Factories that move their machines often feed them from overhead busway. Their electricians need a fusible plug-in switch: a box that plugs into the side of the busway, feeds one 240 V three-phase branch with neutral, and is switched from the floor with a hooked pole.

One person lifts it into place. The contacts must open and close fast however slowly the pole is pulled. While the switch is on, it must not plug in or come off, and its cover must stay shut unless a qualified person releases it on purpose. It must padlock off with 6 to 8 mm shackles. Earth must connect first. With the cover open, the fuses must come out forwards.

Given interfaces:
- **Busway:** four bars 6.35 mm thick at 28 mm pitch, neutral lowest, with a keyway beside the neutral. The housing is 155 mm high over two upright lips, 3 mm thick and 10 mm high.
- **Fuses:** class H, 14.3 x 50.8 mm.
- **Wiring:** 14 to 6 AWG, through 3/4 in conduit (28.2 mm hole).
- **Pole:** its hook needs a 25 mm eye.

| Target | Limit |
|---|---|
| Volume | 2,000 a year |
| Rating | 30 A, 60 Hz; 10 kA available fault current |
| Space, handle in any position | 400 mm along the busway, 250 mm high, 250 mm out from the lips |
| Mass | 7 kg |
| Pull at the pole | 100 N to switch; 150 N without damage |
| Open gap in each pole | at least 12 mm |
| Spacing at wiring terminals and fuses | 19 mm between phases, 12.7 mm to earthed metal |
| Enclosure | indoor, NEMA 1 |
| Works cost | $200, with tooling spread over three years |

The designer's answer:

**What the brief loads**

The hardest user is the one on the pole. I put the handle's eyes 86.5 mm from its shaft, so 150 N gives 150 × 86.5 = 13 N·m. The same pull tips the box off the busway. With the handle level, the eye is about 200 mm in front of the lips, so pull and weight give about 35 N·m. Over 155 mm of housing that is 230 N. The handle stands out beyond the clamps, so the upper clamp beside it takes about 300 N.

**1. A two-eyed handle on the end wall**

A pole pulls down well and pushes up badly. The handle is therefore a rocker with an eye at each end: front eye down for off, rear eye down for on, 80 degrees in all. A handle on the cover would fit the 250 mm depth, but its drive would have to uncouple whenever the cover opens. On the end wall it stays coupled, and the cover hinges at the far end. The cost is length, 352 mm overall.

**2. Current runs along the box**

Contact, blade, fuse and lug lie in line on decks 192 mm long, with three phases at 38 mm pitch. Standing upright in a box of the full 250 mm, the same line would leave about 50 mm for wiring at both ends together. Lying along the box, it leaves 96 mm beyond the decks.

**3. A spring moves the blades**

Driving the blades straight from the handle would let a slow pull draw a long arc. Instead, a 42 mm crank moves a slide 2 × 42 × sin 40° = 54 mm, and the slide pushes a cam against a compression spring.

- The spring rises from 60 N to 206 N at dead centre, 46 degrees into the cam's 92.
- The blades' rotor turns only 44 degrees, so the cam runs free for 48. The blades cannot start until the cam is 2 degrees past dead centre. On opening, the handle still helps them against friction for the first few degrees, but they part only after about 19, when the spring drives alone.
- The slide's fork is 43 mm wide round a 14 mm arm, so the cam can fly ahead of the handle.
- At the end of travel the spring still gives 60 N × 28.4 mm = 1.7 N·m. Contact friction takes about 6 × 18 N × 0.2 × 38 mm = 0.8 N·m, and the blade hinges about 6 × 48 N × 0.2 × 4 mm = 0.2 N·m.

The cam is case-hardened 16MnCr5, because its notch strikes the stop post at every operation. A tab on the stop plate ends the handle's stroke and takes 13 N·m / 27.5 mm = 470 N.

The slide is cut from S500MC. If the contacts jam, a 150 N pull puts 13 N·m / 42 mm = 310 N on its front finger, 32 mm from the root. The finger is 7.5 x 3 mm, so it sees 310 × 32 / 28 mm³ = about 350 MPa. That is the yield of S355; S500MC yields at 500 MPa. A wider finger would not do, as the rear one is loaded nearly as hard and has only 1 mm to the back wall.

**4. Live parts**

- **Blades:** 12 x 2 mm copper, moulded into one BMC rotor so that the poles move together. BMC is a thermoset and does not melt beside the arc; the arc housing is BMC too.
- **Fixed contacts:** CuCr1Zr strip, 11.8 x 0.8 mm, which gives 3.2 A/mm² at 30 A. Beside one screw hole the section falls to 5.8 mm².
- **Arc plates:** three slotted steel plates per pole split and cool the arc.
- **Bases:** PBT-GF30 V0 with barriers between phases. Terminal screws clamp onto flanged brass inserts, so no contact pressure passes through plastic.
- **Jaws:** beryllium copper with a 4.6 mm free gap, so each leg springs 0.9 mm on a 6.35 mm bar.

**5. Three interlocks**

- **Busway:** in its first 7 mm the slide drops a barbed stab behind the housing's lip. Offered up while on, the stab's nose stands 41 mm behind the box and the jaws 35.6 mm, so the nose butts the lip first.
- **Cover, switch on:** a pin on the cam stands in front of a hook inside the cover. A slotted screw turns the hook aside for inspection.
- **Cover open:** a sprung pawl blocks the crank.

A padlock joins 9 mm eyes in the handle and a fixed bracket. A key on the jaw shroud enters the busway's keyway, so the box cannot go in upside down.

**6. Hanging with one pair of hands**

Four hangers straddle the housing with 1.5 mm of play. Each carries a captive saddle on an M6 stud. The upper saddles ride over the lip and drop behind it, so the box hangs before any nut is tight.

**7. Sheet thickness and tooling**

Box, end walls and cover hold about 0.33 m² of sheet. At 1.5 mm that is 3.9 kg. At 2 mm it would add 1.3 kg and break the 7 kg limit.

Three years make 6,000 switches, so a $12,000 die (my assumption) would add $2 to each. I spend stamping dies only where one switch uses several pieces, and cut the single sheet pieces on the laser or turret punch.

**How it is made**

- **Box:** turret-punched with its rib and conduit ring, folded, then powder-coated after welding with earth points masked.
- **Walls, cover, brackets:** laser-cut and folded. They need corner reliefs and flanges long enough for the brake.
- **Mechanism plates:** laser-cut steel, 3 mm or 1.5 mm, zinc plated. Holes keep clear of bends.
- **Blades, contacts, terminals, jaws, clips, links, arc plates:** stamped; 12,000 fuse clips and 18,000 arc plates a year pay for dies.
- **Bases, rotor, arc housing:** moulded, with 3 mm ribs and 0.7 degrees of draft.
- **Pins, posts, hub, sleeves:** turned. One cold-headed guide pin serves in five places.
- **Lugs:** sawn from an aluminium extrusion, drilled, tapped and tinned.
- **Bought:** fuses, screws, rivets, clinch nuts, inserts, disc and wave springs.

**Order of assembly**

1. Press in the nuts and studs, weld walls, brackets and hangers, and coat.
2. Rivet on the ground spring and pin the latch.
3. Build and grease the mechanism on its frame plate, and lift it under the top wall. Fit stab pivot, hub and pawl, then fasten the frame and screw on the handle.
4. Mount the jaw base with its leads.
5. Mount the line base with contacts and rotor, and connect it.
6. Mount load base, neutral base, lugs, arc housing and fuses, then the clamps.
7. Complete the cover, connect its earth lead and hang it.
8. Test operation, interlocks, insulation and earth continuity.

**Check against the brief**

| Target | Verdict |
|---|---|
| 2,000 a year | Not shown: the processes suit it, but assembly time and capacity have to be worked out |
| 30 A; 10 kA | To be tested: temperature rise and fault withstand |
| 400 x 250 x 250 mm | Met: 352 along, 226 high over the screw heads, 219 out with the handle level |
| 7 kg | Met: 6.2 kg calculated; to be weighed |
| 100 N to switch | Not met for life: about 75 N estimated with fresh grease, 105–150 N as it fails; to be tested |
| 150 N without damage | To be tested: the stop tab sees 470 N / 48 mm² = 10 MPa in shear, against a yield of about 140 MPa, and jammed contacts bring the slide's front finger to about 350 MPa, under its yield of 500 MPa |
| Open gap 12 mm | Met: 13.2 mm |
| Spacing | Met only at nominal size: 20 mm between fuse clips, 25 mm between phase lugs (24 mm between their links, 16 mm to the neutral lug), 13.7 mm from fuse clip to earthed screw; the hinge terminals beside the fuses stand at just 19.0 mm |
| NEMA 1 | To be tested: the cover overlaps the rim by 14 mm, without a gasket |
| $200 | Not costed; laser-cut single pieces and the shared guide pin serve it, but parts, labour and tooling must be priced before release |
| Earth first | Met by reach: the ground spring stands 50 mm out, the jaws 35.6 mm |
| Fast contacts at any pull | To be tested: contact speed |
| No plugging in or removal when on | Met: the barb stands about 7 mm deep behind the lip; off the busway, the nose butts the lip first |
| Cover | Met: opens 174 degrees when off; when on, the hook catches after 1.2 mm |
| Fuses out forwards | Met: nothing stands in front of them, and the mechanism ends 30 mm above the top one |
| Busway, fuses, wiring, pole | Met by size: jaws at 28 mm pitch, clips for 14.3 x 50.8 mm fuses, 6.5 mm lug holes for 6 AWG (about 4.7 mm), 28.2 mm conduit hole, 25 mm eyes |
| Padlock | Met: 8 mm passes the 9 mm eyes; a 6 mm shackle leaves about 13 degrees of the 62 needed to close |

**Weak spots: the first and third must change before release, the others stay open**

The model does not have those changes yet: it still lacks the dry-running bearings and the narrower hinge terminals.

- As grease fails, the pull may rise to 105–150 N, over the limit. Greasing belongs in the service plan, but the handle and slide also need dry-running bearings, which add to the works cost, and an ungreased switch must be shown to move at 100 N or less. Their room has still to be worked out: the crank turns flat on the stop plate and clears the slide by 0.15 mm, which leaves nothing for a thrust face, and the slide's 8 mm pins run bare in 8.4 mm slots. So has the friction that would remain.
- The pawl can be defeated by pressing its toe on purpose. The buyer has yet to be asked whether that is allowed; if not, the toe needs a guard.
- Phase spacing at the hinge terminals has no reserve. Bending tolerance can take it under 19 mm, so they must be made narrower.
- Jaws and fixed contacts stay live at off. The contacts sit in walled cells with narrow slots, and the jaws lie behind the line base, but its ends are open. Either a test finger is shown not to reach the jaws there, or those ends need a shield.

design.py (build123d, millimetres) builds the pieces and their assembly, and ends with product, the parts list, where each made piece names the folder of its shop programs. Its other words: bodies: what moves as one, the first standing still; joins: how the copies of a body hold; joints: a tree, each at 0 in the pose drawn; after: joints that move first; holds_by: the pair that keeps a setting, or hand, or load; stops: copies that meet at the end of a range; loops: pins that close a linkage; followers: pushed along until they touch; springs: their two ends; order: each copy with the way it comes from, and how far; show: about six seconds of the product at work; stands: false if it is held, hung or bolted down; mounted: what a wall, door or bench holds; along: threaded on before the wire is fixed; pushed: stays until it is moved on; bends: pressed aside as the other moves; part_of: the larger machine; yearly: how many are made in a year; spec: the ratings, loads, sizes and flows of such a product; tools: tool points with their payload; harnesses: wires and cables with their ends, holds and runs, cut to length. Part 1 of 2:

FILE: design.py
"""Fusible busway plug-in switch: 30 A, 240 V, three poles and neutral, standing at OFF."""
from math import asin, atan2, cos, degrees, radians, sin, tan

from build123d import *


def polar(r, angle):
    return r * cos(radians(angle)), r * sin(radians(angle))


# Enclosure
T, PLATE, RELIEF = 1.5, 3, 0.8  # sheet, mechanism plate, corner relief
RIVET_HOLE, M4_HOLE, M5_HOLE, SPINDLE_HOLE, WAVE_T = 4.2, 4.5, 5.2, 8.2, 0.5
CLINCH_M5, STUD_M6, STANDOFF = 6.4, 6, 7.1  # shanks of the self-clinching parts
WIDTH, HEIGHT, LIP = 328, 225, 16  # cover
LEFT, RIGHT, RIM, BACK, BOTTOM, TOP = 11.5, 319.3, 1.9, 156, 2, 223  # box
MID, REAR, CEILING = HEIGHT / 2, BACK - T, TOP - T
FLANGE = 14  # spot-welded laps
RIB_AT, RIB_L, RIB_W, RIB_DEPTH = (70.5, 52), 58, 7, 3
KNOCKOUT_AT, CONDUIT, RING, RING_STEP = (271, 49), 28.2, 43.7, 0.6  # 3/4 in hole; its shut 1 1/4 in ring is a pressed step
OUTER_RING_AT, OUTER_RING, SCORE, SCORES = (276, 52.5), 53, (8, 0.8), range(-57, 128, 23)  # only scored
DIMPLE_AT, DIMPLE = (36, 124), 4
LIP_HOLES = [(47, 9.5), (220, 9.5)]
NAMEPLATE_AT, NAMEPLATE, NAMEPLATE_T, NAMEPLATE_HOLE = (66.3, 128.5), (107.5, 175), 0.8, 3.6
NAMEPLATE_RIVETS = [(x, y) for x in (-48.7, 48.7) for y in (-83, 83)]
KNUCKLE_R, KNUCKLE_L, KNUCKLE_Z, CURL, LEAF_T, END_PLAY = 2.65, 30, 45, 290, 2, 0.3  # hinges
HINGE, LEAF_Z = (WIDTH - T - KNUCKLE_R, 21.6), KNUCKLE_Z + KNUCKLE_L + END_PLAY

# Handle
HUB_Y, HUB_Z, THROW = 50, 128.5, 40  # it swings THROW to each side of level
HANDLE_W, HANDLE_END, HANDLE_TIP, EYE_R, EYE = 45, 91, 105.5, 86.5, 25
HUB_H, HANDLE_OUT, JOG = 7, 32.5, (12, 32)
LOCK_EYE, LOCK_OFFSET, LOCK_WINDOW, EAR_ROOT, EAR_SLOPE = 9, 14, 18, 23.5, 60
HUB_D, JOURNAL, HUB_GAP, HUB_SCREWS = 36, 21, 1, [(0, -5.5), (0, 5.5)]
REAR_JOG, CRANK_R, STOP_R, STOP_W = 48, 42, 27.5, 16
STROKE = 2 * CRANK_R * sin(radians(THROW))

# Over-centre mechanism under the top wall; its pivots, slots and forks, and the hub, are greased
AXIS = (114.5, 99)  # spindle and blade hinges
POSTS = [(41, 99), (213.5, 99), (106, 140), (113.5, 69)]  # two rivets, two screws
SPRING_POST, REAR_POST, STOP_POST = POSTS[1:]
PIN, TAIL, TAIL_HOLE, PEEN, PLAY, STUB = 8, 6, 6.2, (8.5, 1.5), 0.4, 3
GAP, SHOULDER, DRIVE_PIN_L, CAM_H, STOP_POST_D, BUSH, BUSH_NECK = 20, 3.3, 25, 11.5, 10, 14, 11
FRAME_Z = CEILING - GAP
CAM_Z = FRAME_Z + CAM_H
CAM_SWING, DRIVE_R, TOGGLE_R, LOCK_R, LOCK_ANGLE = 46, 40, 32, 56, -51  # about dead centre
CAM_PINS = [(-DRIVE_R, 0), polar(LOCK_R, LOCK_ANGLE), (TOGGLE_R, 0)]
SLIDE_Z, LEG_X = FRAME_Z + 0.1 + PLATE / 2, LEFT + T + 2 * PLATE + SHOULDER / 2
GUIDE_X, GUIDES, ARM_W, FINGER = 57, (-10.5, 69.5), 14, 7.5
FORK_FRONT, FORK_REAR = 23, 20  # from the spindle to each finger at mid stroke
ROD_SHOULDER, PLATE_SHOULDER, ROD_W, ROD_SLOT = 6.5, 28, 12.4, 9.2
TOGGLE = Vector(AXIS) + polar(TOGGLE_R, CAM_SWING)
STRUT, DEAD_CENTRE = (TOGGLE - SPRING_POST).length, SPRING_POST[0] - AXIS[0] - TOGGLE_R
STRUT_ANGLE = degrees(asin((SPRING_POST[1] - TOGGLE.Y) / STRUT))
SPRING_END = STRUT - ROD_SHOULDER
MAIN_SPRING = dict(wire=2.4, outer=18, fitted_length=SPRING_END - PLATE_SHOULDER)

# Cover latch and interlocks; all three levers have the same spring
LATCH_Y, LATCH_Z, LATCH_SWING = 35, 153, 7.5
LATCH_SLOT, LATCH_NOSE = (4.6, 11.7, 122.3, 145.5), 13
PAWL_Y, PAWL_Z, PAWL_H, PAWL_SWING, PAWL_SPARE, PAWL_TURN = 17, 96.5, PLATE + SHOULDER / 2, 20, 5, -70
OVERRIDE_AT, OVERRIDE_SWING = (119.4, 186), 25
COLLAR_D, COLLAR_H, COLLAR_NECK, STEM, SQUARE = 13.5, 1.2, 9, 6, 4
HEAD_D, HEAD_H, HEAD_R, SLOT_W, SLOT_DEPTH, SLOT_ANGLE = 9, 3, 2, 1.5, 1.5, 50
LEVER_Z, LEVER_R, SPRING_ARM, SPRING_BASE, SPRING_TOP, LEVER_BACK, NIB = 3.2, 8, 15, -14, 4, 16, 5.5
SEAT_X = SPRING_ARM - 0.7  # where the swinging nib lands
RETURN_SPRING = dict(wire=0.7, outer=6, fitted_length=SPRING_TOP - SPRING_BASE)

# Round pieces: where they begin in z, then each step as (diameter, length)
HUB_STEPS = -T - PLATE, [(JOURNAL - PLAY, T + PLATE + HUB_GAP), (HUB_D, HUB_H - HUB_GAP)]
STAKED = [PEEN, (TAIL, PLATE)]
SPINDLE_STEPS = -PLATE - PEEN[1], [*STAKED, (PIN - 0.12, GAP + T + STUB)]
STOP_POST_STEPS, POST_THREAD, POST_DRILL = (-PLATE - PEEN[1], [*STAKED, (STOP_POST_D, GAP)]), (5, 11), (4.2, 14)
LOWER_SLEEVE_STEPS = -PLATE - PEEN[1], [(13, PEEN[1]), (BUSH_NECK, PLATE), (BUSH, CAM_H - PLATE - 0.1)]
UPPER_SLEEVE_STEPS = 0, [(BUSH, GAP - CAM_H - PLATE - PEEN[1] - PLAY)]
GUIDE_PIN_STEPS = -PLATE - PEEN[1], [*STAKED, (PIN, SHOULDER), (13, 2)]
DRIVE_PIN_STEPS = -PLATE - PEEN[1], [*STAKED, (PIN, DRIVE_PIN_L)]
STAB_PIN_STEPS = -PLATE - PEEN[1], [*STAKED, (PIN, 5)]
WALL_PIVOT = [PEEN, (TAIL, T), (PIN, LEVER_Z + PLATE / 2 + 0.1)]
LATCH_PIN_STEPS = -T - PEEN[1], [*WALL_PIVOT, (2 * LEVER_R, 1.5)]
STAB_PIVOT_STEPS = -T - PEEN[1], [*WALL_PIVOT, (11, 1.5)]
COLLAR_STEPS = -T - 1.6, [(11, 1.6), (COLLAR_NECK, T), (COLLAR_D, COLLAR_H)]
HOOK_SEAT, OVERRIDE_PEEN = PLATE / 2 - T - LEVER_Z, (7, 1.5)
OVERRIDE_STEPS = HOOK_SEAT, [(STEM - 0.1, COLLAR_H + 0.05 - HOOK_SEAT), (HEAD_D, HEAD_H)]

# Current path; heights count from the decks of the bases
PITCH, HINGE_H, ROTOR_SWING, OVERRUN, DRAFT, WALL = 38, 24, 44, 2, 0.7, 3
POLES = (-PITCH, 0, PITCH)
DECK_H, NEUTRAL_H, BARRIER_H, ROOF_H, FOOT_PAD = REAR - AXIS[1] - HINGE_H, 16.5, 42, 47, 3
BLADE_T, BLADE_R, LEAF, COPPER, CLIP_W = 2, 48, 0.8, 1.2, 19
CONTACT_W, CONTACT_L, CONTACT_GAP = 15, 13, 0.8  # the blade spreads each leg 0.6, against 18 N
BLADE_HOLE, DISCS, CONE_T = 5.1, 1.2, 1  # hinge pin's hole, its disc springs as fitted, conical washers
BAR_R, BAR_T, BAR_W, PRONG, FORK_Z = 16, 10, 18, 12, (73.5, 83)
FUSE_D, FUSE_L, FERRULE, FUSE_X, FUSE_H = 14.3, 50.8, 12.7, 160, 17  # UL 248 class H, 250 V, 30 A
CLIP_X = (FUSE_X - (FUSE_L - FERRULE) / 2, FUSE_X + (FUSE_L - FERRULE) / 2)
TERMINAL_X, CONTACT_X, CONTACT_SCREW_X, HINGE_SCREW_X, LUG_X, NEUTRAL_X = 50, 76.5, 64.5, 126, 196, 237
CHUTE_X, CHUTE_END, CHUTE_WALL, TANG, ARC_HEIGHTS = 62, 87, 4, 10, (31, 36.5, 42)
TANG_SLOT = TANG + 0.3, T + 0.2
HOUSING_SCREWS = [(CHUTE_X - 1, y) for y in (-PITCH / 2, PITCH / 2)]
INSERT_HOLE, INSERT_L, INSERT_FLANGE, BOSS, LEAD_SLOT, BLADE_SLOT = (5.6, -11), 8.8, (8, 0.8), 12, 8, 4
LINE_INSERTS = [(x, y) for x in (TERMINAL_X, CONTACT_SCREW_X, HINGE_SCREW_X, CLIP_X[0]) for y in POLES]
LOAD_INSERTS = [(x, y) for x in (CLIP_X[1], LUG_X) for y in POLES]
LINE_DECK, LOAD_DECK, NEUTRAL_DECK = (30, 152), (167, 222), (-12, 24)
LINE_FEET = [(x, y) for x in (47, 145) for y in (-65.5, 65.5)]
LOAD_FEET = [(195, y) for y in (-65.5, 65.5)]
NEUTRAL_FEET = [(-3, y) for y in (-27.5, 27.5)]
LUG_W, LUG_TANG, LUG_H, LUG_HOLE, WIRE_HOLE, BINDER_X = 13, 3, 16, 5.3, 6.5, 12.5  # 14 to 6 AWG
LUG_SECTION = [(-6.5, 0), (18.5, 0), (18.5, LUG_H), (6.5, LUG_H), (6.5, LUG_TANG), (-6.5, LUG_TANG)]

# Busway faces: four bars 6.35 thick at JAW_PITCH, in a housing BUSWAY high over its upright lips
JAW_X, JAW_PITCH, JAW_W, JAW_L, JAW_TAIL, SHROUD, BUSWAY = 96, 28, 17, 16, 17.5, (50, 115), 155
JAWS = [(k - 1.5) * JAW_PITCH for k in range(4)]  # neutral first
JAW_INSERTS = [(JAW_TAIL, JAWS[0])] + [(-JAW_TAIL, y) for y in JAWS[1:]]
JAW_PLATE, JAW_FEET = (88, 125), [(-38, 0), (38, 0)]
KEY_Y, KEY_L = -JAW_PITCH, 8  # the neutral's fin reaches into a keyway of the busway's opening
HANGER_X, HANGER_W, HANGER_L, HANGER_PLAY, CLAMP_Y = (70, LEFT + RIGHT - 70), 30, 32, 1.5, 20
RAIL_Y, RAIL_T, CLAMP_T, CLAMP_GRIP = 9, 3, 2, 0.3  # the lips are 10 high; a seated saddle is sprung CLAMP_GRIP onto its lip
STAB_AT, STAB_PIN_AT, STAB_SWING, STAB_RAMP = (30, 210.5), (57, 189), 4.5, 7  # (y, z) of its pivot, and of its pin on the slide
GROUND_LUG_AT, GROUND_SPRING_AT, GROUND_RIVETS = (246, 160), (160, 172), (-11, -25)
REAR_NUTS = ([(x, MID + y) for x, y in LINE_FEET + LOAD_FEET] + [(JAW_X + x, MID + y) for x, y in JAW_FEET]
             + [(NEUTRAL_X + x, MID + JAWS[0] + y) for x, y in NEUTRAL_FEET] + [GROUND_LUG_AT])
LUG_DIMPLES = [(GROUND_LUG_AT[0] + BINDER_X, GROUND_LUG_AT[1] + s * (LUG_W + DIMPLE + 2 * PLAY) / 2) for s in (-1, 1)]
COVER_STUD_AT, WALL_STUD_AT, STUD_FLANGE = (300, 150), (20, 60), 0.8  # the cover's earth lead
WINDOW, STAB_SLOT, STAB_SLOT_AT = (SHROUD[0] + 0.6, SHROUD[1] + 0.6), (4, 28), (LEFT + T + LEVER_Z, 201.5)
KEYWAY, KEYWAY_AT = (2 * KEY_L + 1, WALL + 1), (JAW_X + SHROUD[0] / 2, MID + KEY_Y)

UP = (Align.CENTER, Align.CENTER, Align.MIN)


def rect(x0, x1, y0, y1):
    return [(x0, y0), (x1, y0), (x1, y1), (x0, y1)]


def outline(points, r=0):
    """A polygon with its corners rounded."""
    with BuildSketch() as s:
        Polygon(*points)
        if r:
            fillet(s.vertices(), r)
    return s.sketch


def bent(points, t, r=None):
    """The section of a bent sheet, from its centre line and inside radii."""
    at, *corners = map(Vector, points)
    radii = r if isinstance(r, list) else [r or t] * len(corners)
    with BuildSketch() as s:
        with BuildLine():
            for corner, after, inside in zip(corners, corners[1:], radii):
                into, out = (corner - at).normalized(), (after - corner).normalized()
                setback = (inside + t / 2) * tan(radians(into.get_angle(out)) / 2)
                flat = Line(at, corner - into * setback)
                at = corner + out * setback
                TangentArc(flat @ 1, at, tangent=into)
            Line(at, corners[-1])
        trace(line_width=t)
    return s.sketch


def turned(z, steps, bore=0):
    """A round piece from z upward, each step as (diameter, length)."""
    with BuildPart() as p:
        for d, length in steps:
            with Locations((0, 0, z)):
                Cylinder(d / 2, length, align=UP)
            z += length
        if bore:
            Hole(bore / 2)
    return p.part


# ---------------------------------------------------------------- enclosure
def make_box():
    low, high, back = BOTTOM + T / 2, TOP - T / 2, BACK - T / 2
    with BuildPart() as p:
        with BuildSketch(Plane.YZ.offset(LEFT)):
            add(bent([(RIM, low), (back, low), (back, high), (RIM, high)], T))
        extrude(amount=RIGHT - LEFT)
        for z, mode in ((CEILING, Mode.ADD), (TOP, Mode.SUBTRACT)):  # forms pressed inward
            with BuildSketch(Plane.XY.offset(z)), Locations(RIB_AT):
                SlotOverall(RIB_L + 2 * RIB_DEPTH, RIB_W + 2 * RIB_DEPTH, rotation=90)
            extrude(amount=RIB_DEPTH, dir=(0, 0, -1), taper=45, mode=mode)
            with Locations((*DIMPLE_AT, z - RING_STEP)):
                Cylinder(DIMPLE / 2, RING_STEP, align=UP, mode=mode)
            with Locations((*KNOCKOUT_AT, z - RING_STEP)):
                Cone(RING / 2 - RING_STEP, RING / 2, RING_STEP, align=UP, mode=mode)
        with BuildSketch(Plane.XY.offset(TOP)), Locations(OUTER_RING_AT):
            with Locations([Rot(Z=a) * Pos(OUTER_RING / 2) for a in SCORES]):
                Rectangle(*SCORE, rotation=90)
        extrude(amount=-0.2, mode=Mode.SUBTRACT)
        with BuildSketch(Plane.XY.offset(TOP)):
            for places, d in (([KNOCKOUT_AT], CONDUIT), ([AXIS], SPINDLE_HOLE), (POSTS, M5_HOLE)):
                with Locations(places):
                    Circle(d / 2)
        extrude(amount=-2 * T, mode=Mode.SUBTRACT)
        for y, mode in ((REAR, Mode.ADD), (BACK, Mode.SUBTRACT)):  # keep the ground lug from turning
            with BuildSketch(Plane.XZ.offset(-y)), Locations(LUG_DIMPLES):
                Circle(DIMPLE / 2)
            extrude(amount=RING_STEP, mode=mode)
        with BuildSketch(Plane.XZ.offset(-REAR)):
            with Locations(REAR_NUTS):
                Circle(CLINCH_M5 / 2)
            with Locations(GROUND_SPRING_AT), Locations([(0, z) for z in GROUND_RIVETS]):
                Circle(RIVET_HOLE / 2)
            for at, size in (((JAW_X, MID), WINDOW), (KEYWAY_AT, KEYWAY), (STAB_SLOT_AT, STAB_SLOT)):
                with Locations(at):
                    Rectangle(*size)
        extrude(amount=-2 * T, mode=Mode.SUBTRACT)
    return p.part


def make_end_wall():
    edge = CEILING - MID - T / 2
    with BuildPart() as p:
        with BuildSketch(Plane.XZ.offset(-RIM)):
            add(bent([(FLANGE, -edge), (T / 2, -edge), (T / 2, edge), (FLANGE, edge)], T))
        extrude(amount=RIM + 2 * T + RELIEF - REAR)
        with BuildSketch():
            add(bent([(T / 2, RIM), (T / 2, REAR - T / 2), (FLANGE, REAR - T / 2)], T))
        extrude(amount=edge - 1.5 * T - RELIEF, both=True)
    return p.part


def make_handle_wall():
    bend, low, high = REAR - 2 * T - RELIEF, STAB_SLOT_AT[1] - STAB_SLOT[1] / 2 - MID, CEILING - MID - 2 * T - RELIEF
    with BuildPart() as p:
        add(make_end_wall())
        with BuildSketch(Plane.YZ):  # the rear flange ends under the stab
            add(outline(rect(bend, REAR, low - T, high + T)))
        extrude(amount=FLANGE, mode=Mode.SUBTRACT)
        with BuildSketch(Plane.YZ):
            add(outline(rect(bend, REAR, low, high)))
        extrude(amount=T)
        for y, z, d in ((HUB_Y, HUB_Z, JOURNAL), (LATCH_Y, LATCH_Z, TAIL_HOLE), (*STAB_AT, TAIL_HOLE), (PAWL_Y, PAWL_Z, 12)):
            with Locations(Plane.YZ), Locations((y, z - MID)):
                Hole(d / 2)
    return p.part


def make_cover():
    near, right, top, inset = T / 2, WIDTH - T / 2, HEIGHT - T / 2, 2 * T + RELIEF
    with BuildPart() as p:
        with BuildSketch(Plane.YZ.offset(inset)):
            add(bent([(LIP, near), (near, near), (near, top), (LIP, top)], T))
        extrude(amount=WIDTH - 2 * inset)
        with BuildSketch(Plane.XY.offset(inset)):
            add(bent([(near, LIP), (near, near), (right, near), (right, LIP)], T))
        extrude(amount=HEIGHT - 2 * inset)
        with BuildSketch(Plane.XZ.offset(-LIP)), Locations((WIDTH / 2, MID)):  # folded corners with reliefs
            with GridLocations(0, HEIGHT - T, 1, 2):
                Rectangle(WIDTH - T, T)
            with GridLocations(WIDTH - T, 0, 2, 1):
                Rectangle(T, HEIGHT - 2 * (T + END_PLAY))
        extrude(amount=LIP - 2 * T)
        with BuildSketch(*[Plane.XY.offset(MID + z) for z in (-KNUCKLE_Z, KNUCKLE_Z)]):
            with BuildLine():
                Line((right, LIP), (right, HINGE[1]))
                CenterArc(HINGE, KNUCKLE_R + T / 2, 0, CURL)
            trace(line_width=T)
        extrude(amount=KNUCKLE_L / 2, both=True)
        with BuildSketch(Plane.XZ):
            add(outline(rect(*LATCH_SLOT), 0.8))
            with Locations(OVERRIDE_AT):
                Circle(COLLAR_NECK / 2 + 0.05)
            with Locations(NAMEPLATE_AT), Locations(NAMEPLATE_RIVETS):
                Circle(NAMEPLATE_HOLE / 2)
        extrude(amount=-T, mode=Mode.SUBTRACT)
        with BuildSketch(Plane.YZ.offset(WIDTH - T)), Locations((LIP, MID - LEAF_Z), (LIP, MID + LEAF_Z)):
            RectangleRounded(18, KNUCKLE_L + 2 * END_PLAY, 1)  # clears the leaves when open
        extrude(amount=T, mode=Mode.SUBTRACT)
        with Locations([(x, y, HEIGHT) for x, y in LIP_HOLES]):
            Hole(1.75, T)
    return p.part


def make_nameplate():
    with BuildPart() as p:
        with BuildSketch():
            RectangleRounded(*NAMEPLATE, 0.8)
            with Locations(NAMEPLATE_RIVETS):
                Circle(NAMEPLATE_HOLE / 2, mode=Mode.SUBTRACT)
            with Locations(Vector(OVERRIDE_AT) - NAMEPLATE_AT):
                Circle(9, mode=Mode.SUBTRACT)
        extrude(amount=NAMEPLATE_T)
    return p.part


def make_hinge_leaf():
    r = KNUCKLE_R + LEAF_T / 2
    with BuildPart() as p:
        with BuildSketch():
            with BuildLine():
                Line((-r, 26), (-r, 0))
                CenterArc((0, 0), r, 180, CURL)
            trace(line_width=LEAF_T)
        extrude(amount=KNUCKLE_L / 2, both=True)
    return p.part


def make_lock_bracket():
    """Its ear lies close under the handle's jog. A padlock through the lower eyes of both holds the switch off."""
    low, high, knee = -28, 12, Vector(EAR_ROOT + LEAF_T / 2 / tan(radians(EAR_SLOPE)), LEAF_T / 2)
    line, ear_plane = [(0, knee.Y), knee, knee + polar(8, EAR_SLOPE)], Plane.XY.rotated((0, -EAR_SLOPE, 0))
    with BuildPart() as p:
        with BuildSketch(Plane.XZ.offset(-high)):
            add(bent(line, LEAF_T))
        extrude(amount=high - low)
        with BuildSketch(Plane((EAR_ROOT, 0, 0), ear_plane.x_dir, ear_plane.z_dir)) as ear:
            Polygon((8, low), (24.5, low), (27.5, 20), (22.5, 29), (16, 29), (16, high), (8, high))
            fillet(ear.vertices().filter_by_position(Axis.X, 10, 30), 1.5)
            for at, d in (((16.5, -LOCK_OFFSET), LOCK_EYE), ((21.5, LOCK_OFFSET + 3), 7)):
                with Locations(at):
                    Circle(d / 2, mode=Mode.SUBTRACT)
        extrude(amount=LEAF_T / 2, both=True)
        Hole(HUB_D / 2 + 1)
    return p.part


def make_hanger():  # its flared tip leads it onto the busway's lip
    knee = Vector(HANGER_L + 2, PLATE / 2)
    line = [(knee.Y, -17), (knee.Y, knee.Y), knee, knee + polar(12, 25)]
    with BuildPart() as p:
        with BuildSketch(Plane.YZ):
            add(bent(line, PLATE))
        extrude(amount=HANGER_W / 2, both=True)
        with Locations((0, CLAMP_Y)):
            Hole(STUD_M6 / 2)
    return p.part


def make_clamp():
    """A captive saddle over the hanger. Slack, it rides up the lip and drops behind it as a hook; its nut then draws it onto the lip."""
    side, depth, root, half = HANGER_W / 2 + 1.5 * CLAMP_T + PLAY, -11, -PLATE - HANGER_PLAY / 2 - CLAMP_GRIP, RAIL_T / 2 + 0.2
    with BuildPart() as p:
        with BuildSketch(Plane.XZ.offset(-HANGER_L)):
            add(bent([(-side, depth), (-side, CLAMP_T / 2), (side, CLAMP_T / 2), (side, depth)], CLAMP_T))
        extrude(amount=HANGER_L - 1)
        with BuildSketch(Plane.YZ):
            add(outline([(RAIL_Y - half - 1.5, depth), (RAIL_Y + half, depth), (RAIL_Y + half, root), (RAIL_Y - half, root)]))
            add(outline([(CLAMP_Y, depth), (HANGER_L, depth), (HANGER_L, 0.5 - PLATE)]))
        extrude(amount=HANGER_W, both=True, mode=Mode.SUBTRACT)
        with Locations((0, CLAMP_Y)):
            Hole(3.5)
    return p.part


# ---------------------------------------------------------------- mechanism
def make_handle():
    rise = HANDLE_OUT - HUB_H
    line = [(-HANDLE_TIP - 1, rise), (-REAR_JOG, rise), (-JOG[0], 0), (JOG[0], 0), (JOG[1], rise), (HANDLE_TIP + 1, rise)]
    with BuildPart() as p:
        with BuildSketch(Plane.XZ):
            add(bent(line, PLATE))
        extrude(amount=HANDLE_W / 2, both=True)
        with BuildSketch():
            with BuildLine():
                for s in (-1, 1):
                    Line((-HANDLE_END, s * HANDLE_W / 2), (HANDLE_END, s * HANDLE_W / 2))
                    ThreePointArc((s * HANDLE_END, -HANDLE_W / 2), (s * HANDLE_TIP, 0), (s * HANDLE_END, HANDLE_W / 2))
            make_face()
            with GridLocations(2 * EYE_R, 0, 2, 1):
                Circle(EYE / 2, mode=Mode.SUBTRACT)
        extrude(amount=HANDLE_OUT, both=True, mode=Mode.INTERSECT)
        with BuildSketch(Plane((sum(JOG) / 2, 0, rise / 2), (0, 1, 0), (-rise, 0, JOG[1] - JOG[0]))):
            with Locations((LOCK_OFFSET, 0)):
                SlotOverall(LOCK_WINDOW, LOCK_EYE, rotation=90)  # window, kept clear of the bends
            with Locations((-LOCK_OFFSET, 0)):
                Circle(LOCK_EYE / 2)  # padlock eye
        extrude(amount=PLATE, both=True, mode=Mode.SUBTRACT)
        with Locations(HUB_SCREWS):
            Hole(M5_HOLE / 2)
    return p.part


def make_hub():
    with BuildPart() as p:
        add(turned(*HUB_STEPS))
        with Locations(HUB_SCREWS):
            Hole(M5_HOLE / 2)
    return p.part


def make_stop_plate():
    """It lengthens the hub's bearing and carries the pawl; its tab ends the handle's stroke both ways."""
    pawl = Vector(HUB_Y - PAWL_Y, PAWL_Z - HUB_Z)
    with BuildPart() as p:
        with BuildSketch():
            RectangleRounded(56, 40, 4)
            SlotCenterPoint(pawl / 2, pawl, 2 * LEVER_R)
            Circle(JOURNAL / 2, mode=Mode.SUBTRACT)
            with Locations(pawl):
                Circle(TAIL_HOLE / 2, mode=Mode.SUBTRACT)
        extrude(amount=-PLATE)
        with BuildSketch(Plane.YZ):
            add(bent([(-HUB_D / 2, -PLATE / 2), (-STOP_R, -PLATE / 2), (-STOP_R, -15)], PLATE))
        extrude(amount=STOP_W / 2, both=True)
    return p.part


def make_crank():
    with BuildPart() as p:
        with BuildSketch() as s:
            Circle(HUB_D / 2)
            SlotCenterPoint((0, CRANK_R / 2), (0, CRANK_R), 18)
            fillet(s.vertices().filter_by_position(Axis.Y, 5, HUB_D / 2), 10)
            for x0, x1, turn in ((STOP_W / 2, HUB_D / 2, THROW), (-HUB_D / 2, -STOP_W / 2, -THROW)):  # horns that meet the tab
                add(outline(rect(x0, x1, -STOP_R - 3, 0)), rotation=turn)
            with Locations(HUB_SCREWS):
                Circle(M5_HOLE / 2, mode=Mode.SUBTRACT)
            with Locations((0, CRANK_R)):
                Circle(TAIL_HOLE / 2, mode=Mode.SUBTRACT)
        extrude(amount=PLATE)
    return p.part


def make_slide():
    """Its yoke takes the crank pin. Its fork is wide enough to let the drive arm fly ahead, and its tips follow the arm home."""
    fork, root, near = AXIS[1] - HUB_Y, AXIS[0] - DRIVE_R - ARM_W / 2 - 1, GUIDE_X - 9
    along, across = polar(1, CAM_SWING)
    high, low = HUB_Z + CRANK_R - SLIDE_Z, HUB_Z + polar(CRANK_R, THROW)[0] - SLIDE_Z
    neck, first, last, pin_z = 11, GUIDES[0] - 7, fork + FORK_REAR + FINGER, STAB_PIN_AT[1] - SLIDE_Z
    with BuildPart() as p:
        with BuildSketch(Plane.XZ.offset(neck)):
            add(bent([(LEG_X, pin_z - 8), (LEG_X, 0), (36, 0)], PLATE))
        extrude(amount=-neck - STAB_PIN_AT[0] - 8)
        with BuildSketch(Plane.YZ.offset(LEG_X)):
            add(outline(rect(-neck, neck, low - 12, pin_z), 2))
        with BuildSketch() as plate:
            add(outline([(35, -neck), (near, -neck), (near, first), (root, first), (root, last), (near, last), (near, neck), (35, neck)]))
            for side, face in ((-1, FORK_FRONT), (1, FORK_REAR)):
                jaw = face + FINGER / 2
                y, tip = fork + side * jaw, AXIS[0] - (((STROKE + PLAY) / 2 - jaw) * along + (ARM_W + FINGER) / 2) / across
                SlotCenterPoint(((GUIDE_X + tip) / 2, y), (tip, y), FINGER)
            fillet(plate.vertices().filter_by_position(Axis.X, near, root).filter_by_position(Axis.Y, 0, last - 1), 3)
        extrude(amount=PLATE / 2, both=True)
        with BuildSketch(Plane.YZ.offset(LEG_X)):
            with Locations((0, (high + low) / 2)):
                SlotCenterToCenter(high - low + 2, PIN + PLAY, rotation=90)
            with Locations((STAB_PIN_AT[0], pin_z)):
                Circle(TAIL_HOLE / 2)
        extrude(amount=PLATE, both=True, mode=Mode.SUBTRACT)
        with Locations([(GUIDE_X, y) for y in GUIDES]):
            Hole(TAIL_HOLE / 2)
    return p.part


def make_stab():
    """Busway interlock. As the slide leaves OFF it drops behind the lip; off the busway its nose then butts the lip before the jaws meet the bars."""
    start = Vector(STAB_PIN_AT) + (HUB_Y - STROKE / 2, 0) - STAB_AT
    lifted, knee, end = start.rotate(Axis.Z, -STAB_SWING), start + (STAB_RAMP, 0), start + (STROKE + 1, 0)
    wall, lip = BACK - STAB_AT[0], MID + BUSWAY / 2 - STAB_AT[1]
    barb, nose = wall + RAIL_Y + RAIL_T / 2 + 1.5, wall + 41
    with BuildPart() as p:
        with BuildSketch():
            add(outline([(-2, -7), lifted - (9, 0), lifted - (4, 9), end + (10, -9), (end.X + 10, lip + 2), (barb, lip + 2),
                         (barb, lip - 7), (nose, lip - 7), (nose, lip + 6), (wall, lip + 14), (-2, 7)], 1.5))
            Circle(LEVER_R)
            Circle((PIN + PLAY) / 2, mode=Mode.SUBTRACT)
            for far in (lifted, end):
                SlotCenterPoint((knee + far) / 2, far, PIN + PLAY, mode=Mode.SUBTRACT)
        extrude(amount=PLATE / 2, both=True)
    return p.part


def track(r, middle, width, swing=CAM_SWING):
    """The curved slot that a pin needs over the cam's swing."""
    with BuildSketch() as s:
        with BuildLine(mode=Mode.PRIVATE):
            arc = CenterArc((0, 0), r, middle - swing, 2 * swing)
        SlotArc(arc, width)
    return s.sketch


def make_frame_plate():
    """Its straight slots guide the slide; the drive pin passes its curved slot without touching."""
    with BuildPart() as p:
        with BuildSketch():
            add(outline([(46, 4), (68, 4), (68, 61), (125, 61), (158, 100), (196, 100), (207, 90), (223, 90), (223, 112),
                         (115, REAR), (46, REAR), (32, 107), (32, 91), (46, 60)], 4))
            with Locations([(GUIDE_X, HUB_Y + y) for y in GUIDES]):
                SlotCenterToCenter(STROKE + 1, PIN + PLAY, rotation=90, mode=Mode.SUBTRACT)
            add(track(DRIVE_R, 180, PIN + 2).moved(Pos(AXIS)), mode=Mode.SUBTRACT)
            for places, d in ((POSTS[:3], STANDOFF), ([AXIS, STOP_POST], TAIL_HOLE)):
                with Locations(places):
                    Circle(d / 2, mode=Mode.SUBTRACT)
        extrude(amount=PLATE)
    return p.part


def make_cam():
    """The ends of its notch meet the stop post; its interlock arm reaches round that post."""
    drive, lock, toggle = map(Vector, CAM_PINS)
    centre, elbow, post = Vector(), Vector(30, -28), Vector(STOP_POST) - AXIS
    with BuildPart() as p:
        with BuildSketch():
            Circle(13)
            for start, end, width in ((centre, drive, 20), (centre, toggle, 16), (toggle, elbow, 10), (elbow, lock, 10)):
                SlotCenterPoint((start + end) / 2, end, width)
            Polygon(centre, drive - (4, 6), (-27, -23))
            Polygon(centre, elbow, toggle)
            with Locations(lock):
                Circle(7)
            add(track(post.length, degrees(atan2(post.Y, post.X)), STOP_POST_D + PLAY, CAM_SWING - degrees(PLAY / 2 / post.length)),
                mode=Mode.SUBTRACT)
            for places, d in ((CAM_PINS, TAIL_HOLE), ([centre], BUSH_NECK + 0.1)):
                with Locations(places):
                    Circle(d / 2, mode=Mode.SUBTRACT)
        extrude(amount=PLATE)
    return p.part


def make_drive_arm():
    """It turns on the spindle under the cam's sleeve, in the slide's fork, and takes the drive pin with it."""
    with BuildPart() as p:
        with BuildSketch():
            Circle(LEVER_R)
            SlotCenterPoint((-DRIVE_R / 2, 0), CAM_PINS[0], ARM_W)
            with Locations((0, 0), CAM_PINS[0]):
                Circle(PIN / 2 + 0.05, mode=Mode.SUBTRACT)
        extrude(amount=PLATE)
    return p.part


def spring_guide(shoulder, length):
    """One of the two strips that slide on each other in the main spring; each has shoulders for one of its ends."""
    with BuildSketch() as s:
        add(outline(rect(-LEVER_R, shoulder, -MAIN_SPRING["outer"] / 2 - 1, MAIN_SPRING["outer"] / 2 + 1), 1))
        SlotCenterPoint((length / 2, 0), (length, 0), ROD_W)
    return s.sketch


def make_spring_plate():  # its fork bears on the toggle pin
    with BuildPart() as p:
        with BuildSketch():
            add(spring_guide(PLATE_SHOULDER, 2 * PLATE_SHOULDER))
            SlotCenterPoint((-LEVER_R / 2, 0), ((PIN - ROD_SLOT) / 2, 0), ROD_SLOT, mode=Mode.SUBTRACT)
        extrude(amount=-T)
    return p.part


def make_spring_rod():  # its eye turns on the post, and its slot rides on the toggle pin
    with BuildPart() as p:
        with BuildSketch():
            add(spring_guide(ROD_SHOULDER, STRUT + 2))
            SlotCenterPoint(((STRUT + DEAD_CENTRE) / 2, 0), (STRUT + 1, 0), ROD_SLOT, mode=Mode.SUBTRACT)
            Circle((STANDOFF + PLAY) / 2, mode=Mode.SUBTRACT)
        extrude(amount=T)
    return p.part


def make_spindle():
    return turned(*SPINDLE_STEPS)


def make_stop_post(steps=STOP_POST_STEPS):
    with BuildPart() as p:
        add(turned(*steps))
        with Locations((0, 0, GAP)):
            for d, depth in (POST_THREAD, POST_DRILL):
                Hole(d / 2, depth)
    return p.part


def make_lower_sleeve():
    return turned(*LOWER_SLEEVE_STEPS, bore=PIN)


def make_upper_sleeve():
    return turned(*UPPER_SLEEVE_STEPS, bore=PIN + PLAY)


def make_guide_pin():
    return turned(*GUIDE_PIN_STEPS)


def make_drive_pin():
    return turned(*DRIVE_PIN_STEPS)


def make_stab_pin():
    return turned(*STAB_PIN_STEPS)


def make_stab_pivot():
    return turned(*STAB_PIVOT_STEPS)


def make_latch_pin():
    return turned(*LATCH_PIN_STEPS)


def coil(wire, outer, fitted_length):  # drawn as the tube that it fills
    return turned(0, [(outer, fitted_length)], bore=outer - 2 * wire)


def make_main_spring():
    return coil(**MAIN_SPRING)


# ---------------------------------------------------------------- latch and cover interlock
def make_return_spring():
    return coil(**RETURN_SPRING)


def make_spring_seat(level=LEVER_Z):
    """Its nib seats the spring and ends the lever's stroke; its upper arm is the lever's rest."""
    low, high, top = level - PLATE / 2, level + PLATE / 2, level + 10.8
    with BuildPart() as p:
        with BuildSketch(Plane.XZ.offset(-LEVER_BACK)):
            add(bent([(16, T / 2), (0, T / 2), (0, top)], T))
        extrude(amount=-FLANGE)
        with BuildSketch(Plane.YZ):
            add(outline(rect(SPRING_BASE - 6, LEVER_BACK + 2, top - 7, top), 0.8))
            add(outline(rect(SPRING_BASE - 6, SPRING_BASE, 0, top), 0.8))
            add(outline(rect(SPRING_BASE - 2, SPRING_BASE + NIB, low, high), 0.8))
        extrude(amount=T / 2, both=True)
    return p.part


def make_pawl_seat():
    return make_spring_seat(PAWL_H)


def sprung_arm(swing):
    """A lever's eye and the arm over its spring; the nib meets the seat's after the swing."""
    tip = (SPRING_BASE + NIB + (SPRING_ARM + 1.5) * sin(radians(swing))) / cos(radians(swing))
    with BuildSketch() as s:
        SlotCenterPoint((0, (LEVER_BACK - LEVER_R) / 2), (0, 0), 2 * LEVER_R)
        add(outline(rect(0, SPRING_ARM + 9, SPRING_TOP, LEVER_BACK)))
        add(outline(rect(SPRING_ARM - 1.5, SPRING_ARM + 1.5, tip, SPRING_TOP)))
    return s.sketch


def make_latch():
    """The cover's slot presses its sloping nose down; its barb springs back over the slot's edge."""
    barb, top, neck, bottom = LATCH_Y + 0.8, -4, -8, -24
    tip = barb + LATCH_NOSE
    with BuildPart() as p:
        with BuildSketch():
            with BuildLine():
                Polyline((barb + 1, top), (barb, top), (barb, neck), (30, neck), (30, LEVER_BACK), (21.5, LEVER_BACK),
                         (21.5, bottom), (tip, bottom), (tip, bottom + 4))
                RadiusArc((barb + 1, top), (tip, bottom + 4), 22)
            make_face()
            add(sprung_arm(LATCH_SWING))
            Circle((PIN + PLAY) / 2, mode=Mode.SUBTRACT)
            with Locations((barb + 3.5, bottom + 6.5)):  # padlock hole
                Circle(3.25, mode=Mode.SUBTRACT)
        extrude(amount=PLATE / 2, both=True)
    return p.part


def make_pawl():
    """The shut cover holds its toe back. With the cover open its strut rises in front of the crank's horn and bars ON."""
    toe, strut = Vector(T + 4 - PAWL_Y, 21), HUB_Y - HUB_D / 2 - 0.5 - PAWL_Y
    with BuildPart() as p:
        with BuildSketch():
            add(sprung_arm(PAWL_SPARE), rotation=PAWL_TURN)
            add(outline([(0, LEVER_R), (strut, 0), polar(strut, -PAWL_SWING - 5), (LEVER_BACK, -10), (LEVER_BACK, -30), (-LEVER_R, -30)]),
                mode=Mode.INTERSECT)
            Circle(LEVER_R)
            SlotCenterPoint(toe / 2, toe, 8)
            Circle((PIN + PLAY) / 2, mode=Mode.SUBTRACT)
        extrude(amount=PLATE / 2, both=True)
    return p.part


def make_hook():
    """At ON the cam's second pin stands in front of its barb."""
    pin = Vector(AXIS) + polar(LOCK_R, LOCK_ANGLE - CAM_SWING) - (OVERRIDE_AT[0], T + LEVER_Z)
    barb, throat, point = pin.Y + PIN / 2 + 1.2, pin.X - PIN / 2 - 0.6, pin.X + 2.5
    reach, back, root, tip = 23, throat - 7, 14, barb + 12
    with BuildPart() as p:
        with BuildSketch(Plane.YZ.offset(back)):
            add(bent([(-10, 0), (-reach, 0), (-reach, root)], PLATE))
        extrude(amount=LEVER_R - back)
        with BuildSketch():
            add(sprung_arm(OVERRIDE_SWING))
            add(outline([(back, -10), (LEVER_R, -10), (LEVER_R, LEVER_BACK), (-13, LEVER_BACK), (back, -5)]))
            Rectangle(SQUARE + 0.2, SQUARE + 0.2, rotation=-SLOT_ANGLE, mode=Mode.SUBTRACT)
        with BuildSketch(Plane.XZ.offset(reach)):
            Polygon((back, root), (LEVER_R, root), (throat, 30), (throat, barb), (point, barb), (point, barb + 1.5), (throat - 1, tip), (back, tip))
        extrude(amount=PLATE / 2, both=True)
    return p.part


def make_doubler():
    """It stiffens the cover round the collar, and the hook's heel bears on it when the cover is pulled."""
    with BuildPart() as p:
        with BuildSketch():
            add(outline(rect(-25, 11, -19, 30), 2))
            Circle(6.25, mode=Mode.SUBTRACT)
        extrude(amount=T)
    return p.part


def make_collar():
    return turned(*COLLAR_STEPS, bore=STEM)


def make_override_screw():
    with BuildPart() as p:
        add(turned(*OVERRIDE_STEPS))
        fillet(p.edges().sort_by(Axis.Z)[-1], HEAD_R)
        with BuildSketch(Plane.XY.offset(p.part.bounding_box().max.Z)):
            Rectangle(2 * HEAD_D, SLOT_W)
        extrude(amount=-SLOT_DEPTH, mode=Mode.SUBTRACT)
        with BuildSketch(Plane.XY.offset(HOOK_SEAT)):  # the square turns the hook
            Rectangle(SQUARE, SQUARE)
        extrude(amount=-PLATE)
        add(turned(HOOK_SEAT - PLATE - OVERRIDE_PEEN[1], [OVERRIDE_PEEN]))
    return p.part


# ---------------------------------------------------------------- insulators
def drafted(section, height):
    """A section drawn up or down from the mould's parting."""
    with BuildPart() as p:
        extrude(section, abs(height), taper=DRAFT)
        if height < 0:
            mirror(about=Plane.XY, mode=Mode.REPLACE)
    return p.part


def ribs(x0, x1, ys, height):
    with BuildSketch() as s, Locations([((x0 + x1) / 2, y) for y in ys]):
        Rectangle(x1 - x0, WALL)
    return drafted(s.sketch, height)


def bosses(places, d, height):
    with BuildSketch() as s, Locations(places):
        Circle(d / 2)
    return drafted(s.sketch, height)


def insert_holes(places):
    return bosses(places, *INSERT_HOLE) + bosses(places, INSERT_FLANGE[0] + 0.1, -INSERT_FLANGE[1])


def barriers(poles):
    return [(k - poles / 2) * PITCH for k in range(poles + 1)]


def kerbs(x0, x1, poles=POLES):
    """Low ribs that keep a clip or lug from turning on its screw, and lengthen the leakage path round the barriers' ends."""
    return ribs(x0, x1, [y + side * 8.8 for y in poles for side in (-1, 1)], 6)


def deck(x0, x1, height, feet, inserts):
    """A deck on two skirts, open at both ends for the leads."""
    side = feet[-1][1]
    with BuildPart() as p:
        add(drafted(outline(rect(x0, x1, -side - 7, side + 7), 3), -WALL))
        add(ribs(x0 + 1, x1 - 1, (-side, side), -height))
        add(ribs(-side, side, [-x for x in {x for x, y in feet}], -11), rotation=(0, 0, 90))
        for rise in (-height, FOOT_PAD):
            add(bosses(feet, BOSS, rise))
        add(bosses(inserts, BOSS, -13))
        add(insert_holes(inserts), mode=Mode.SUBTRACT)
        with Locations((0, 0, -height)):
            add(bosses(feet, 6.4, height + FOOT_PAD), mode=Mode.SUBTRACT)
    return p.part


def make_line_base():
    """The rotor's bar, flying on past the cam's stroke, stops on the low walls at ON and against the fuse barriers at OFF."""
    landing = Vector(BAR_R + BAR_T / 2, -BAR_W / 2).rotate(Axis.Z, 180 - OVERRUN)
    corner = Vector(BAR_R - BAR_T / 2, BAR_W / 2).rotate(Axis.Z, 180 + ROTOR_SWING + OVERRUN)
    stop = AXIS[0] + corner.X - (HINGE_H - corner.Y) * tan(radians(DRAFT))
    with BuildPart() as p:
        add(deck(*LINE_DECK, DECK_H, LINE_FEET, LINE_INSERTS))
        for x0, x1, height in ((LINE_DECK[0] + 0.5, CHUTE_END, ROOF_H), (CHUTE_END - 5, stop + 5, HINGE_H - landing.Y),
                               (stop, LINE_DECK[1] - 1, BARRIER_H)):
            add(ribs(x0, x1, barriers(3), height))
        for x, slot in ((LINE_DECK[0] + 0.5 + WALL / 2, LEAD_SLOT), (CHUTE_END - WALL / 2, BLADE_SLOT)):  # these shut the live side in
            ends = [-1.5 * PITCH, *[y + side * slot / 2 for y in POLES for side in (-1, 1)], 1.5 * PITCH]
            for y0, y1 in zip(ends[::2], ends[1::2]):
                add(ribs(y0, y1, [-x], ROOF_H), rotation=(0, 0, 90))
        with BuildSketch(), Locations([(LINE_DECK[0], y) for y in POLES]):
            SlotOverall(20, LEAD_SLOT - 0.5)
        extrude(amount=-WALL, mode=Mode.SUBTRACT)
        add(ribs(JAW_X - 7.5, JAW_X + 7.5, JAWS, WALL + COPPER - DECK_H))  # props on the jaws' backs take the plug-in thrust
        add(ribs(LINE_FEET[0][1], LINE_FEET[1][1], [-JAW_X - 5, -JAW_X + 5], -18), rotation=(0, 0, 90))
        add(kerbs(CLIP_X[0] - 7, LINE_DECK[1] - 1))
        add(bosses(HOUSING_SCREWS, 11, ROOF_H))
        with Locations((0, 0, -WALL)):
            add(bosses(HOUSING_SCREWS, 6, ROOF_H - 10.5), mode=Mode.SUBTRACT)
        with Locations((0, 0, ROOF_H)):
            add(insert_holes(HOUSING_SCREWS), mode=Mode.SUBTRACT)
    return p.part


def make_load_base():
    with BuildPart() as p:
        add(deck(*LOAD_DECK, DECK_H, LOAD_FEET, LOAD_INSERTS))
        add(ribs(LOAD_DECK[0] + 1, LOAD_DECK[1] - 1, barriers(3), BARRIER_H))
        add(kerbs(LOAD_DECK[0] + 1, LOAD_DECK[1] - 1))
    return p.part


def make_neutral_base():
    with BuildPart() as p:
        add(deck(*NEUTRAL_DECK, NEUTRAL_H, NEUTRAL_FEET, [(0, 0)]))
        add(ribs(NEUTRAL_DECK[0] + 1, NEUTRAL_DECK[1] - 1, barriers(1), 20))
        add(kerbs(0, 18, [0]))
    return p.part


def make_jaw_base():
    fins = [k * JAW_PITCH for k in range(-2, 3)]
    with BuildPart() as p:
        with BuildSketch():
            RectangleRounded(*JAW_PLATE, 15)
        extrude(amount=WALL, taper=DRAFT)
        add(ribs(-30, 30, fins, 12))
        add(ribs(-SHROUD[0] / 2, SHROUD[0] / 2, fins, -42))
        add(ribs(0, SHROUD[0] / 2 + KEY_L, [KEY_Y], -42))  # the key: upside down it butts the housing
        add(ribs(-SHROUD[1] / 2, SHROUD[1] / 2, [s * (SHROUD[0] - WALL) / 2 for s in (-1, 1)], -14), rotation=(0, 0, 90))
        add(bosses(JAW_INSERTS, BOSS, -10))
        with Locations((0, 0, WALL)):
            add(insert_holes(JAW_INSERTS), mode=Mode.SUBTRACT)
        with BuildSketch():
            with Locations([(0, y) for y in JAWS]):
                Rectangle(JAW_L + 0.6, JAW_W + 0.6)
            with Locations(JAW_FEET):
                Circle((M5_HOLE + PLAY) / 2)
        extrude(amount=WALL, mode=Mode.SUBTRACT)
    return p.part


def make_rotor():
    """A crossbar moulded over the blades. Its fork lets it wait until the cam is past dead centre.

    At OFF the drive pin rests on the long prong and holds the blades open; at ON, on the short one, shut."""
    front = polar(DRIVE_R, CAM_SWING - ROTOR_SWING)[1] + PIN / 2
    reach, rear = polar(DRIVE_R, CAM_SWING)[0], -polar(DRIVE_R, CAM_SWING)[1] - PIN / 2
    with BuildPart() as p:
        parting = Plane.YZ.offset(BAR_R)
        with BuildSketch(parting):
            add(outline(rect(-BAR_W / 2, BAR_W / 2, -62, FORK_Z[1])))
            add(outline(rect(rear - PRONG, front + PRONG, *FORK_Z)))
        extrude(amount=BAR_T / 2, both=True, taper=DRAFT)
        with BuildSketch(parting), Locations([(0, z + s * 12) for z in POLES for s in (-1, 1)]):
            Rectangle(BAR_W + 8, WALL)  # creepage ribs
        extrude(amount=BAR_T / 2 + 2.5, both=True, taper=DRAFT)
        for y, length in ((front, DRIVE_R), (rear - PRONG, reach)):
            with BuildSketch(parting):
                add(outline(rect(y, y + PRONG, *FORK_Z)))
            extrude(amount=length + 4 - BAR_R, taper=DRAFT)
        with Locations([(0, 0, z) for z in POLES]):
            add(make_blade(), mode=Mode.SUBTRACT)
    return p.part


def make_arc_housing():
    """The lid of the line base's three live cells, with one arc chamber in each."""
    with BuildPart() as p:
        with BuildSketch():
            add(outline(rect(LINE_DECK[0], CHUTE_END, -1.5 * PITCH - 2, 1.5 * PITCH + 2), 3))
            with Locations([(CHUTE_END, y) for y in POLES]):
                SlotOverall(34, 5, mode=Mode.SUBTRACT)
            with Locations(HOUSING_SCREWS):
                Circle(M4_HOLE / 2, mode=Mode.SUBTRACT)
        extrude(amount=WALL)
        with BuildSketch(mode=Mode.PRIVATE) as chambers, Locations([(CHUTE_X, y) for y in POLES]):
            add(outline(rect(-CHUTE_WALL, 21.5, -13, 13), 1))
            add(outline(rect(0, 23, -10.2, 10.2)), mode=Mode.SUBTRACT)
        add(drafted(chambers.sketch, 6 - ROOF_H))
        with Locations([(CHUTE_X, y, h - ROOF_H) for y in POLES for h in ARC_HEIGHTS]):
            Box(3 * CHUTE_WALL, *TANG_SLOT, mode=Mode.SUBTRACT)
    return p.part


# ---------------------------------------------------------------- conductors
def make_arc_plate(staked=True):
    """The corners of its tang are spread behind the housing's wall."""
    root, end, half = 0.8 - CHUTE_WALL, 0.8 - 2 * CHUTE_WALL, TANG / 2
    with BuildPart() as p:
        with BuildSketch() as s:
            add(outline(rect(0.4, 21, -9.8, 9.8)))
            Rectangle(-2 * end, TANG)
            fillet(s.vertices(), 0.8)
            SlotCenterPoint((21, 0), (6.5, 0), 5, mode=Mode.SUBTRACT)
            if staked:
                Polygon((root, -half), (root, half), (end, half + 1), (end, -half - 1))
                for side in (-1, 1):
                    add(outline([(root, side * (half - 1.5)), (end, side * (half - 1.5)), (end, side * (half - 0.5))]), mode=Mode.SUBTRACT)
        extrude(amount=T / 2, both=True)
    return p.part

def make_blade():
    with BuildPart() as p:
        with BuildSketch() as s:
            SlotCenterPoint((BLADE_R, 0), (0, 0), 12)
            Polygon((32, -6), (36, -13), (BLADE_R, -13), (BLADE_R, -6))  # arcing nose
            Circle(BLADE_R, mode=Mode.INTERSECT)
            fillet([v for v in s.vertices() if v.X > BAR_R and abs(v.Y) > 1], 1)
            Circle(BLADE_HOLE / 2, mode=Mode.SUBTRACT)
            with Locations((BAR_R, 0)):  # keys it in the rotor
                Circle(1.5, mode=Mode.SUBTRACT)
        extrude(amount=BLADE_T / 2, both=True)
    return p.part


def clip(leg, t, r, length, screws):
    """Two like legs bent up from a strip that is screwed down; leg is the centre line of one."""
    radii = r if isinstance(r, list) else [r] * (len(leg) - 1)
    flat = leg[0][0] - radii[0] - t / 2
    with BuildPart() as p:
        with BuildSketch(Plane.YZ):
            add(bent([(-y, z) for y, z in leg[::-1]] + leg, t, radii[::-1] + radii))
        extrude(amount=length / 2, both=True)
        with BuildSketch():
            add(outline(rect(min(0, *screws) - 5, max(0, *screws) + 5, -flat, flat), 1))
        extrude(amount=t)
        with Locations([(x, 0, t) for x in screws]):
            Hole(M4_HOLE / 2, t)
    return p.part


def make_fixed_contact():
    side, grip = (CONTACT_W - LEAF) / 2, (CONTACT_GAP + LEAF) / 2
    leg = [(side, LEAF / 2), (side, 5), (grip, 14), (grip, 22), (grip + 2, 26.5)]
    return clip(leg, LEAF, LEAF, CONTACT_L, [TERMINAL_X - CONTACT_X, CONTACT_SCREW_X - CONTACT_X])


def make_hinge_terminal():
    side, grip = (CLIP_W - COPPER) / 2, (BLADE_T + COPPER) / 2
    leg = [(side, COPPER / 2), (side, 7), (grip, HINGE_H - 7.5), (grip, HINGE_H + 6)]
    with BuildPart() as p:
        add(clip(leg, COPPER, COPPER, 12, [HINGE_SCREW_X - AXIS[0], CLIP_X[0] - AXIS[0]]))
        with Locations(Plane.XZ), Locations((0, HINGE_H)):
            Hole(BLADE_HOLE / 2)
    return p.part


def make_fuse_clip():
    r, wrap = (FUSE_D + LEAF) / 2, 18
    crown = r / cos(radians(wrap))
    rise, inward = polar(4.2, wrap)
    neck, stop = crown - inward, -FERRULE / 2 - 0.9 - LEAF / 2
    leg = [(neck, LEAF / 2), (neck, FUSE_H - rise), (crown, FUSE_H), (neck, FUSE_H + rise), (crown + 0.5, FUSE_H + 8)]
    with BuildPart() as p:
        add(clip(leg, LEAF, [2 * LEAF, 2 * LEAF, FUSE_D / 2, 2 * LEAF], 10.4, [0]))
        with BuildSketch(Plane.XZ):  # end stop
            add(bent([(-4, LEAF / 2), (stop, LEAF / 2), (stop, FUSE_H)], LEAF, 2 * LEAF))
        extrude(amount=3, both=True)
    return p.part


def make_jaw():
    side, grip = (JAW_W - COPPER) / 2, (4.6 + COPPER) / 2
    leg = [(side, COPPER / 2), (side, 14), (grip, 30), (grip, 36), (grip + 3, 41)]
    return clip(leg, COPPER, 2 * COPPER, JAW_L, [-JAW_TAIL])


def make_load_link():
    with BuildPart() as p:
        with BuildSketch():
            add(outline(rect(-5.5, LUG_X - CLIP_X[1] + 18, -7, 7), 1))
            with Locations((0, 0), (LUG_X - CLIP_X[1], 0)):
                Circle(M4_HOLE / 2, mode=Mode.SUBTRACT)
        extrude(amount=COPPER)
    return p.part


def make_lug():
    with BuildPart() as p:
        with BuildSketch(Plane.XZ):
            Polygon(*LUG_SECTION)
        extrude(amount=LUG_W / 2, both=True)
        Hole(LUG_HOLE / 2)
        with Locations(Plane.YZ), Locations((0, WIRE_HOLE)):
            Hole(WIRE_HOLE / 2)
        with Locations((BINDER_X, 0, LUG_H)):
            Hole(3, LUG_H - WIRE_HOLE)
    return p.part


def make_ground_spring():
    """It wipes the busway's earthed housing before the jaws reach the bars, and is then bent 4 mm; it is drawn free."""
    with BuildPart() as p:
        with BuildSketch(Plane.YZ):
            add(bent([(LEAF / 2, -33), (LEAF / 2, 0), (12, 0), (40, 10), (50, 4)], LEAF, 2 * LEAF))
        extrude(amount=10, both=True)
        with Locations(Plane.XZ), Locations([(0, z) for z in GROUND_RIVETS]):
            Hole(RIVET_HOLE / 2)
    return p.part


# ---------------------------------------------------------------- bought parts
def screw(d, length, head, height):
    with BuildPart() as p:
        add(turned(-length, [(d, length), (head, height)]))
        fillet(p.edges().sort_by(Axis.Z)[-1], d / 3)
    return p.part


def insert():  # drawn as it lies when melted in, without its knurl
    with BuildPart() as p:
        add(bosses([(0, 0)], INSERT_HOLE[0] + 0.04, -INSERT_L))
        add(turned(-INSERT_FLANGE[1], [INSERT_FLANGE]))
        Hole(2)
    return p.part


def clevis_pin(grip, groove, clip_t):
    """5 across, with its head on z = 0 and a groove for an E-clip under the grip."""
    return turned(-grip - clip_t - 2.05, [(5, 2), (groove, clip_t + 0.05), (5, grip), (8, 1.5)])


def lock_nut(d=5, flats=8, hexagon=4.7, height=6.2):
    with BuildPart() as p:
        with BuildSketch():
            RegularPolygon(flats / 2, 6, major_radius=False)
        extrude(amount=hexagon)
        Cylinder(flats / 2 - 0.5, height, align=UP)
        Hole(d / 2)
    return p.part


def rivet(d, grip):
    head, rise = 0.875 * d, 0.6 * d
    with BuildPart() as p:
        with BuildSketch(Plane.XZ):
            with BuildLine():
                Polyline((head, 0), (d / 2, 0), (d / 2, -grip), (head, -grip))
                TangentArc((0, rise), (head, 0), tangent=(1, 0))
                TangentArc((0, -grip - rise), (head, -grip), tangent=(1, 0))
                Line((0, rise), (0, -grip - rise))
            make_face()
        revolve()
    return p.part


# ---------------------------------------------------------------- places
def front(x, y, z):
    """Local z points to the front, local y up."""
    return Location((x, y, z), (90, 0, 0))


def on_wall(y, z):
    """On the handle wall: local z points out, local x to the front."""
    return Plane((LEFT, y, z), (0, -1, 0), (-1, 0, 0)).location


def in_wall(y, z, x=LEFT + T):
    """Inside the handle wall: local z points in, local x to the rear."""
    return Plane((x, y, z), (0, 1, 0), (1, 0, 0)).location


FLIP = Rot(X=180)
HUB = on_wall(HUB_Y, HUB_Z) * Rot(Z=-THROW)
CRANK_PIN = HUB * Pos(0, CRANK_R, -T - 2 * PLATE) * FLIP
SLIDE = Pos(0, HUB_Y - STROKE / 2, SLIDE_Z)
STAB = in_wall(*STAB_AT)
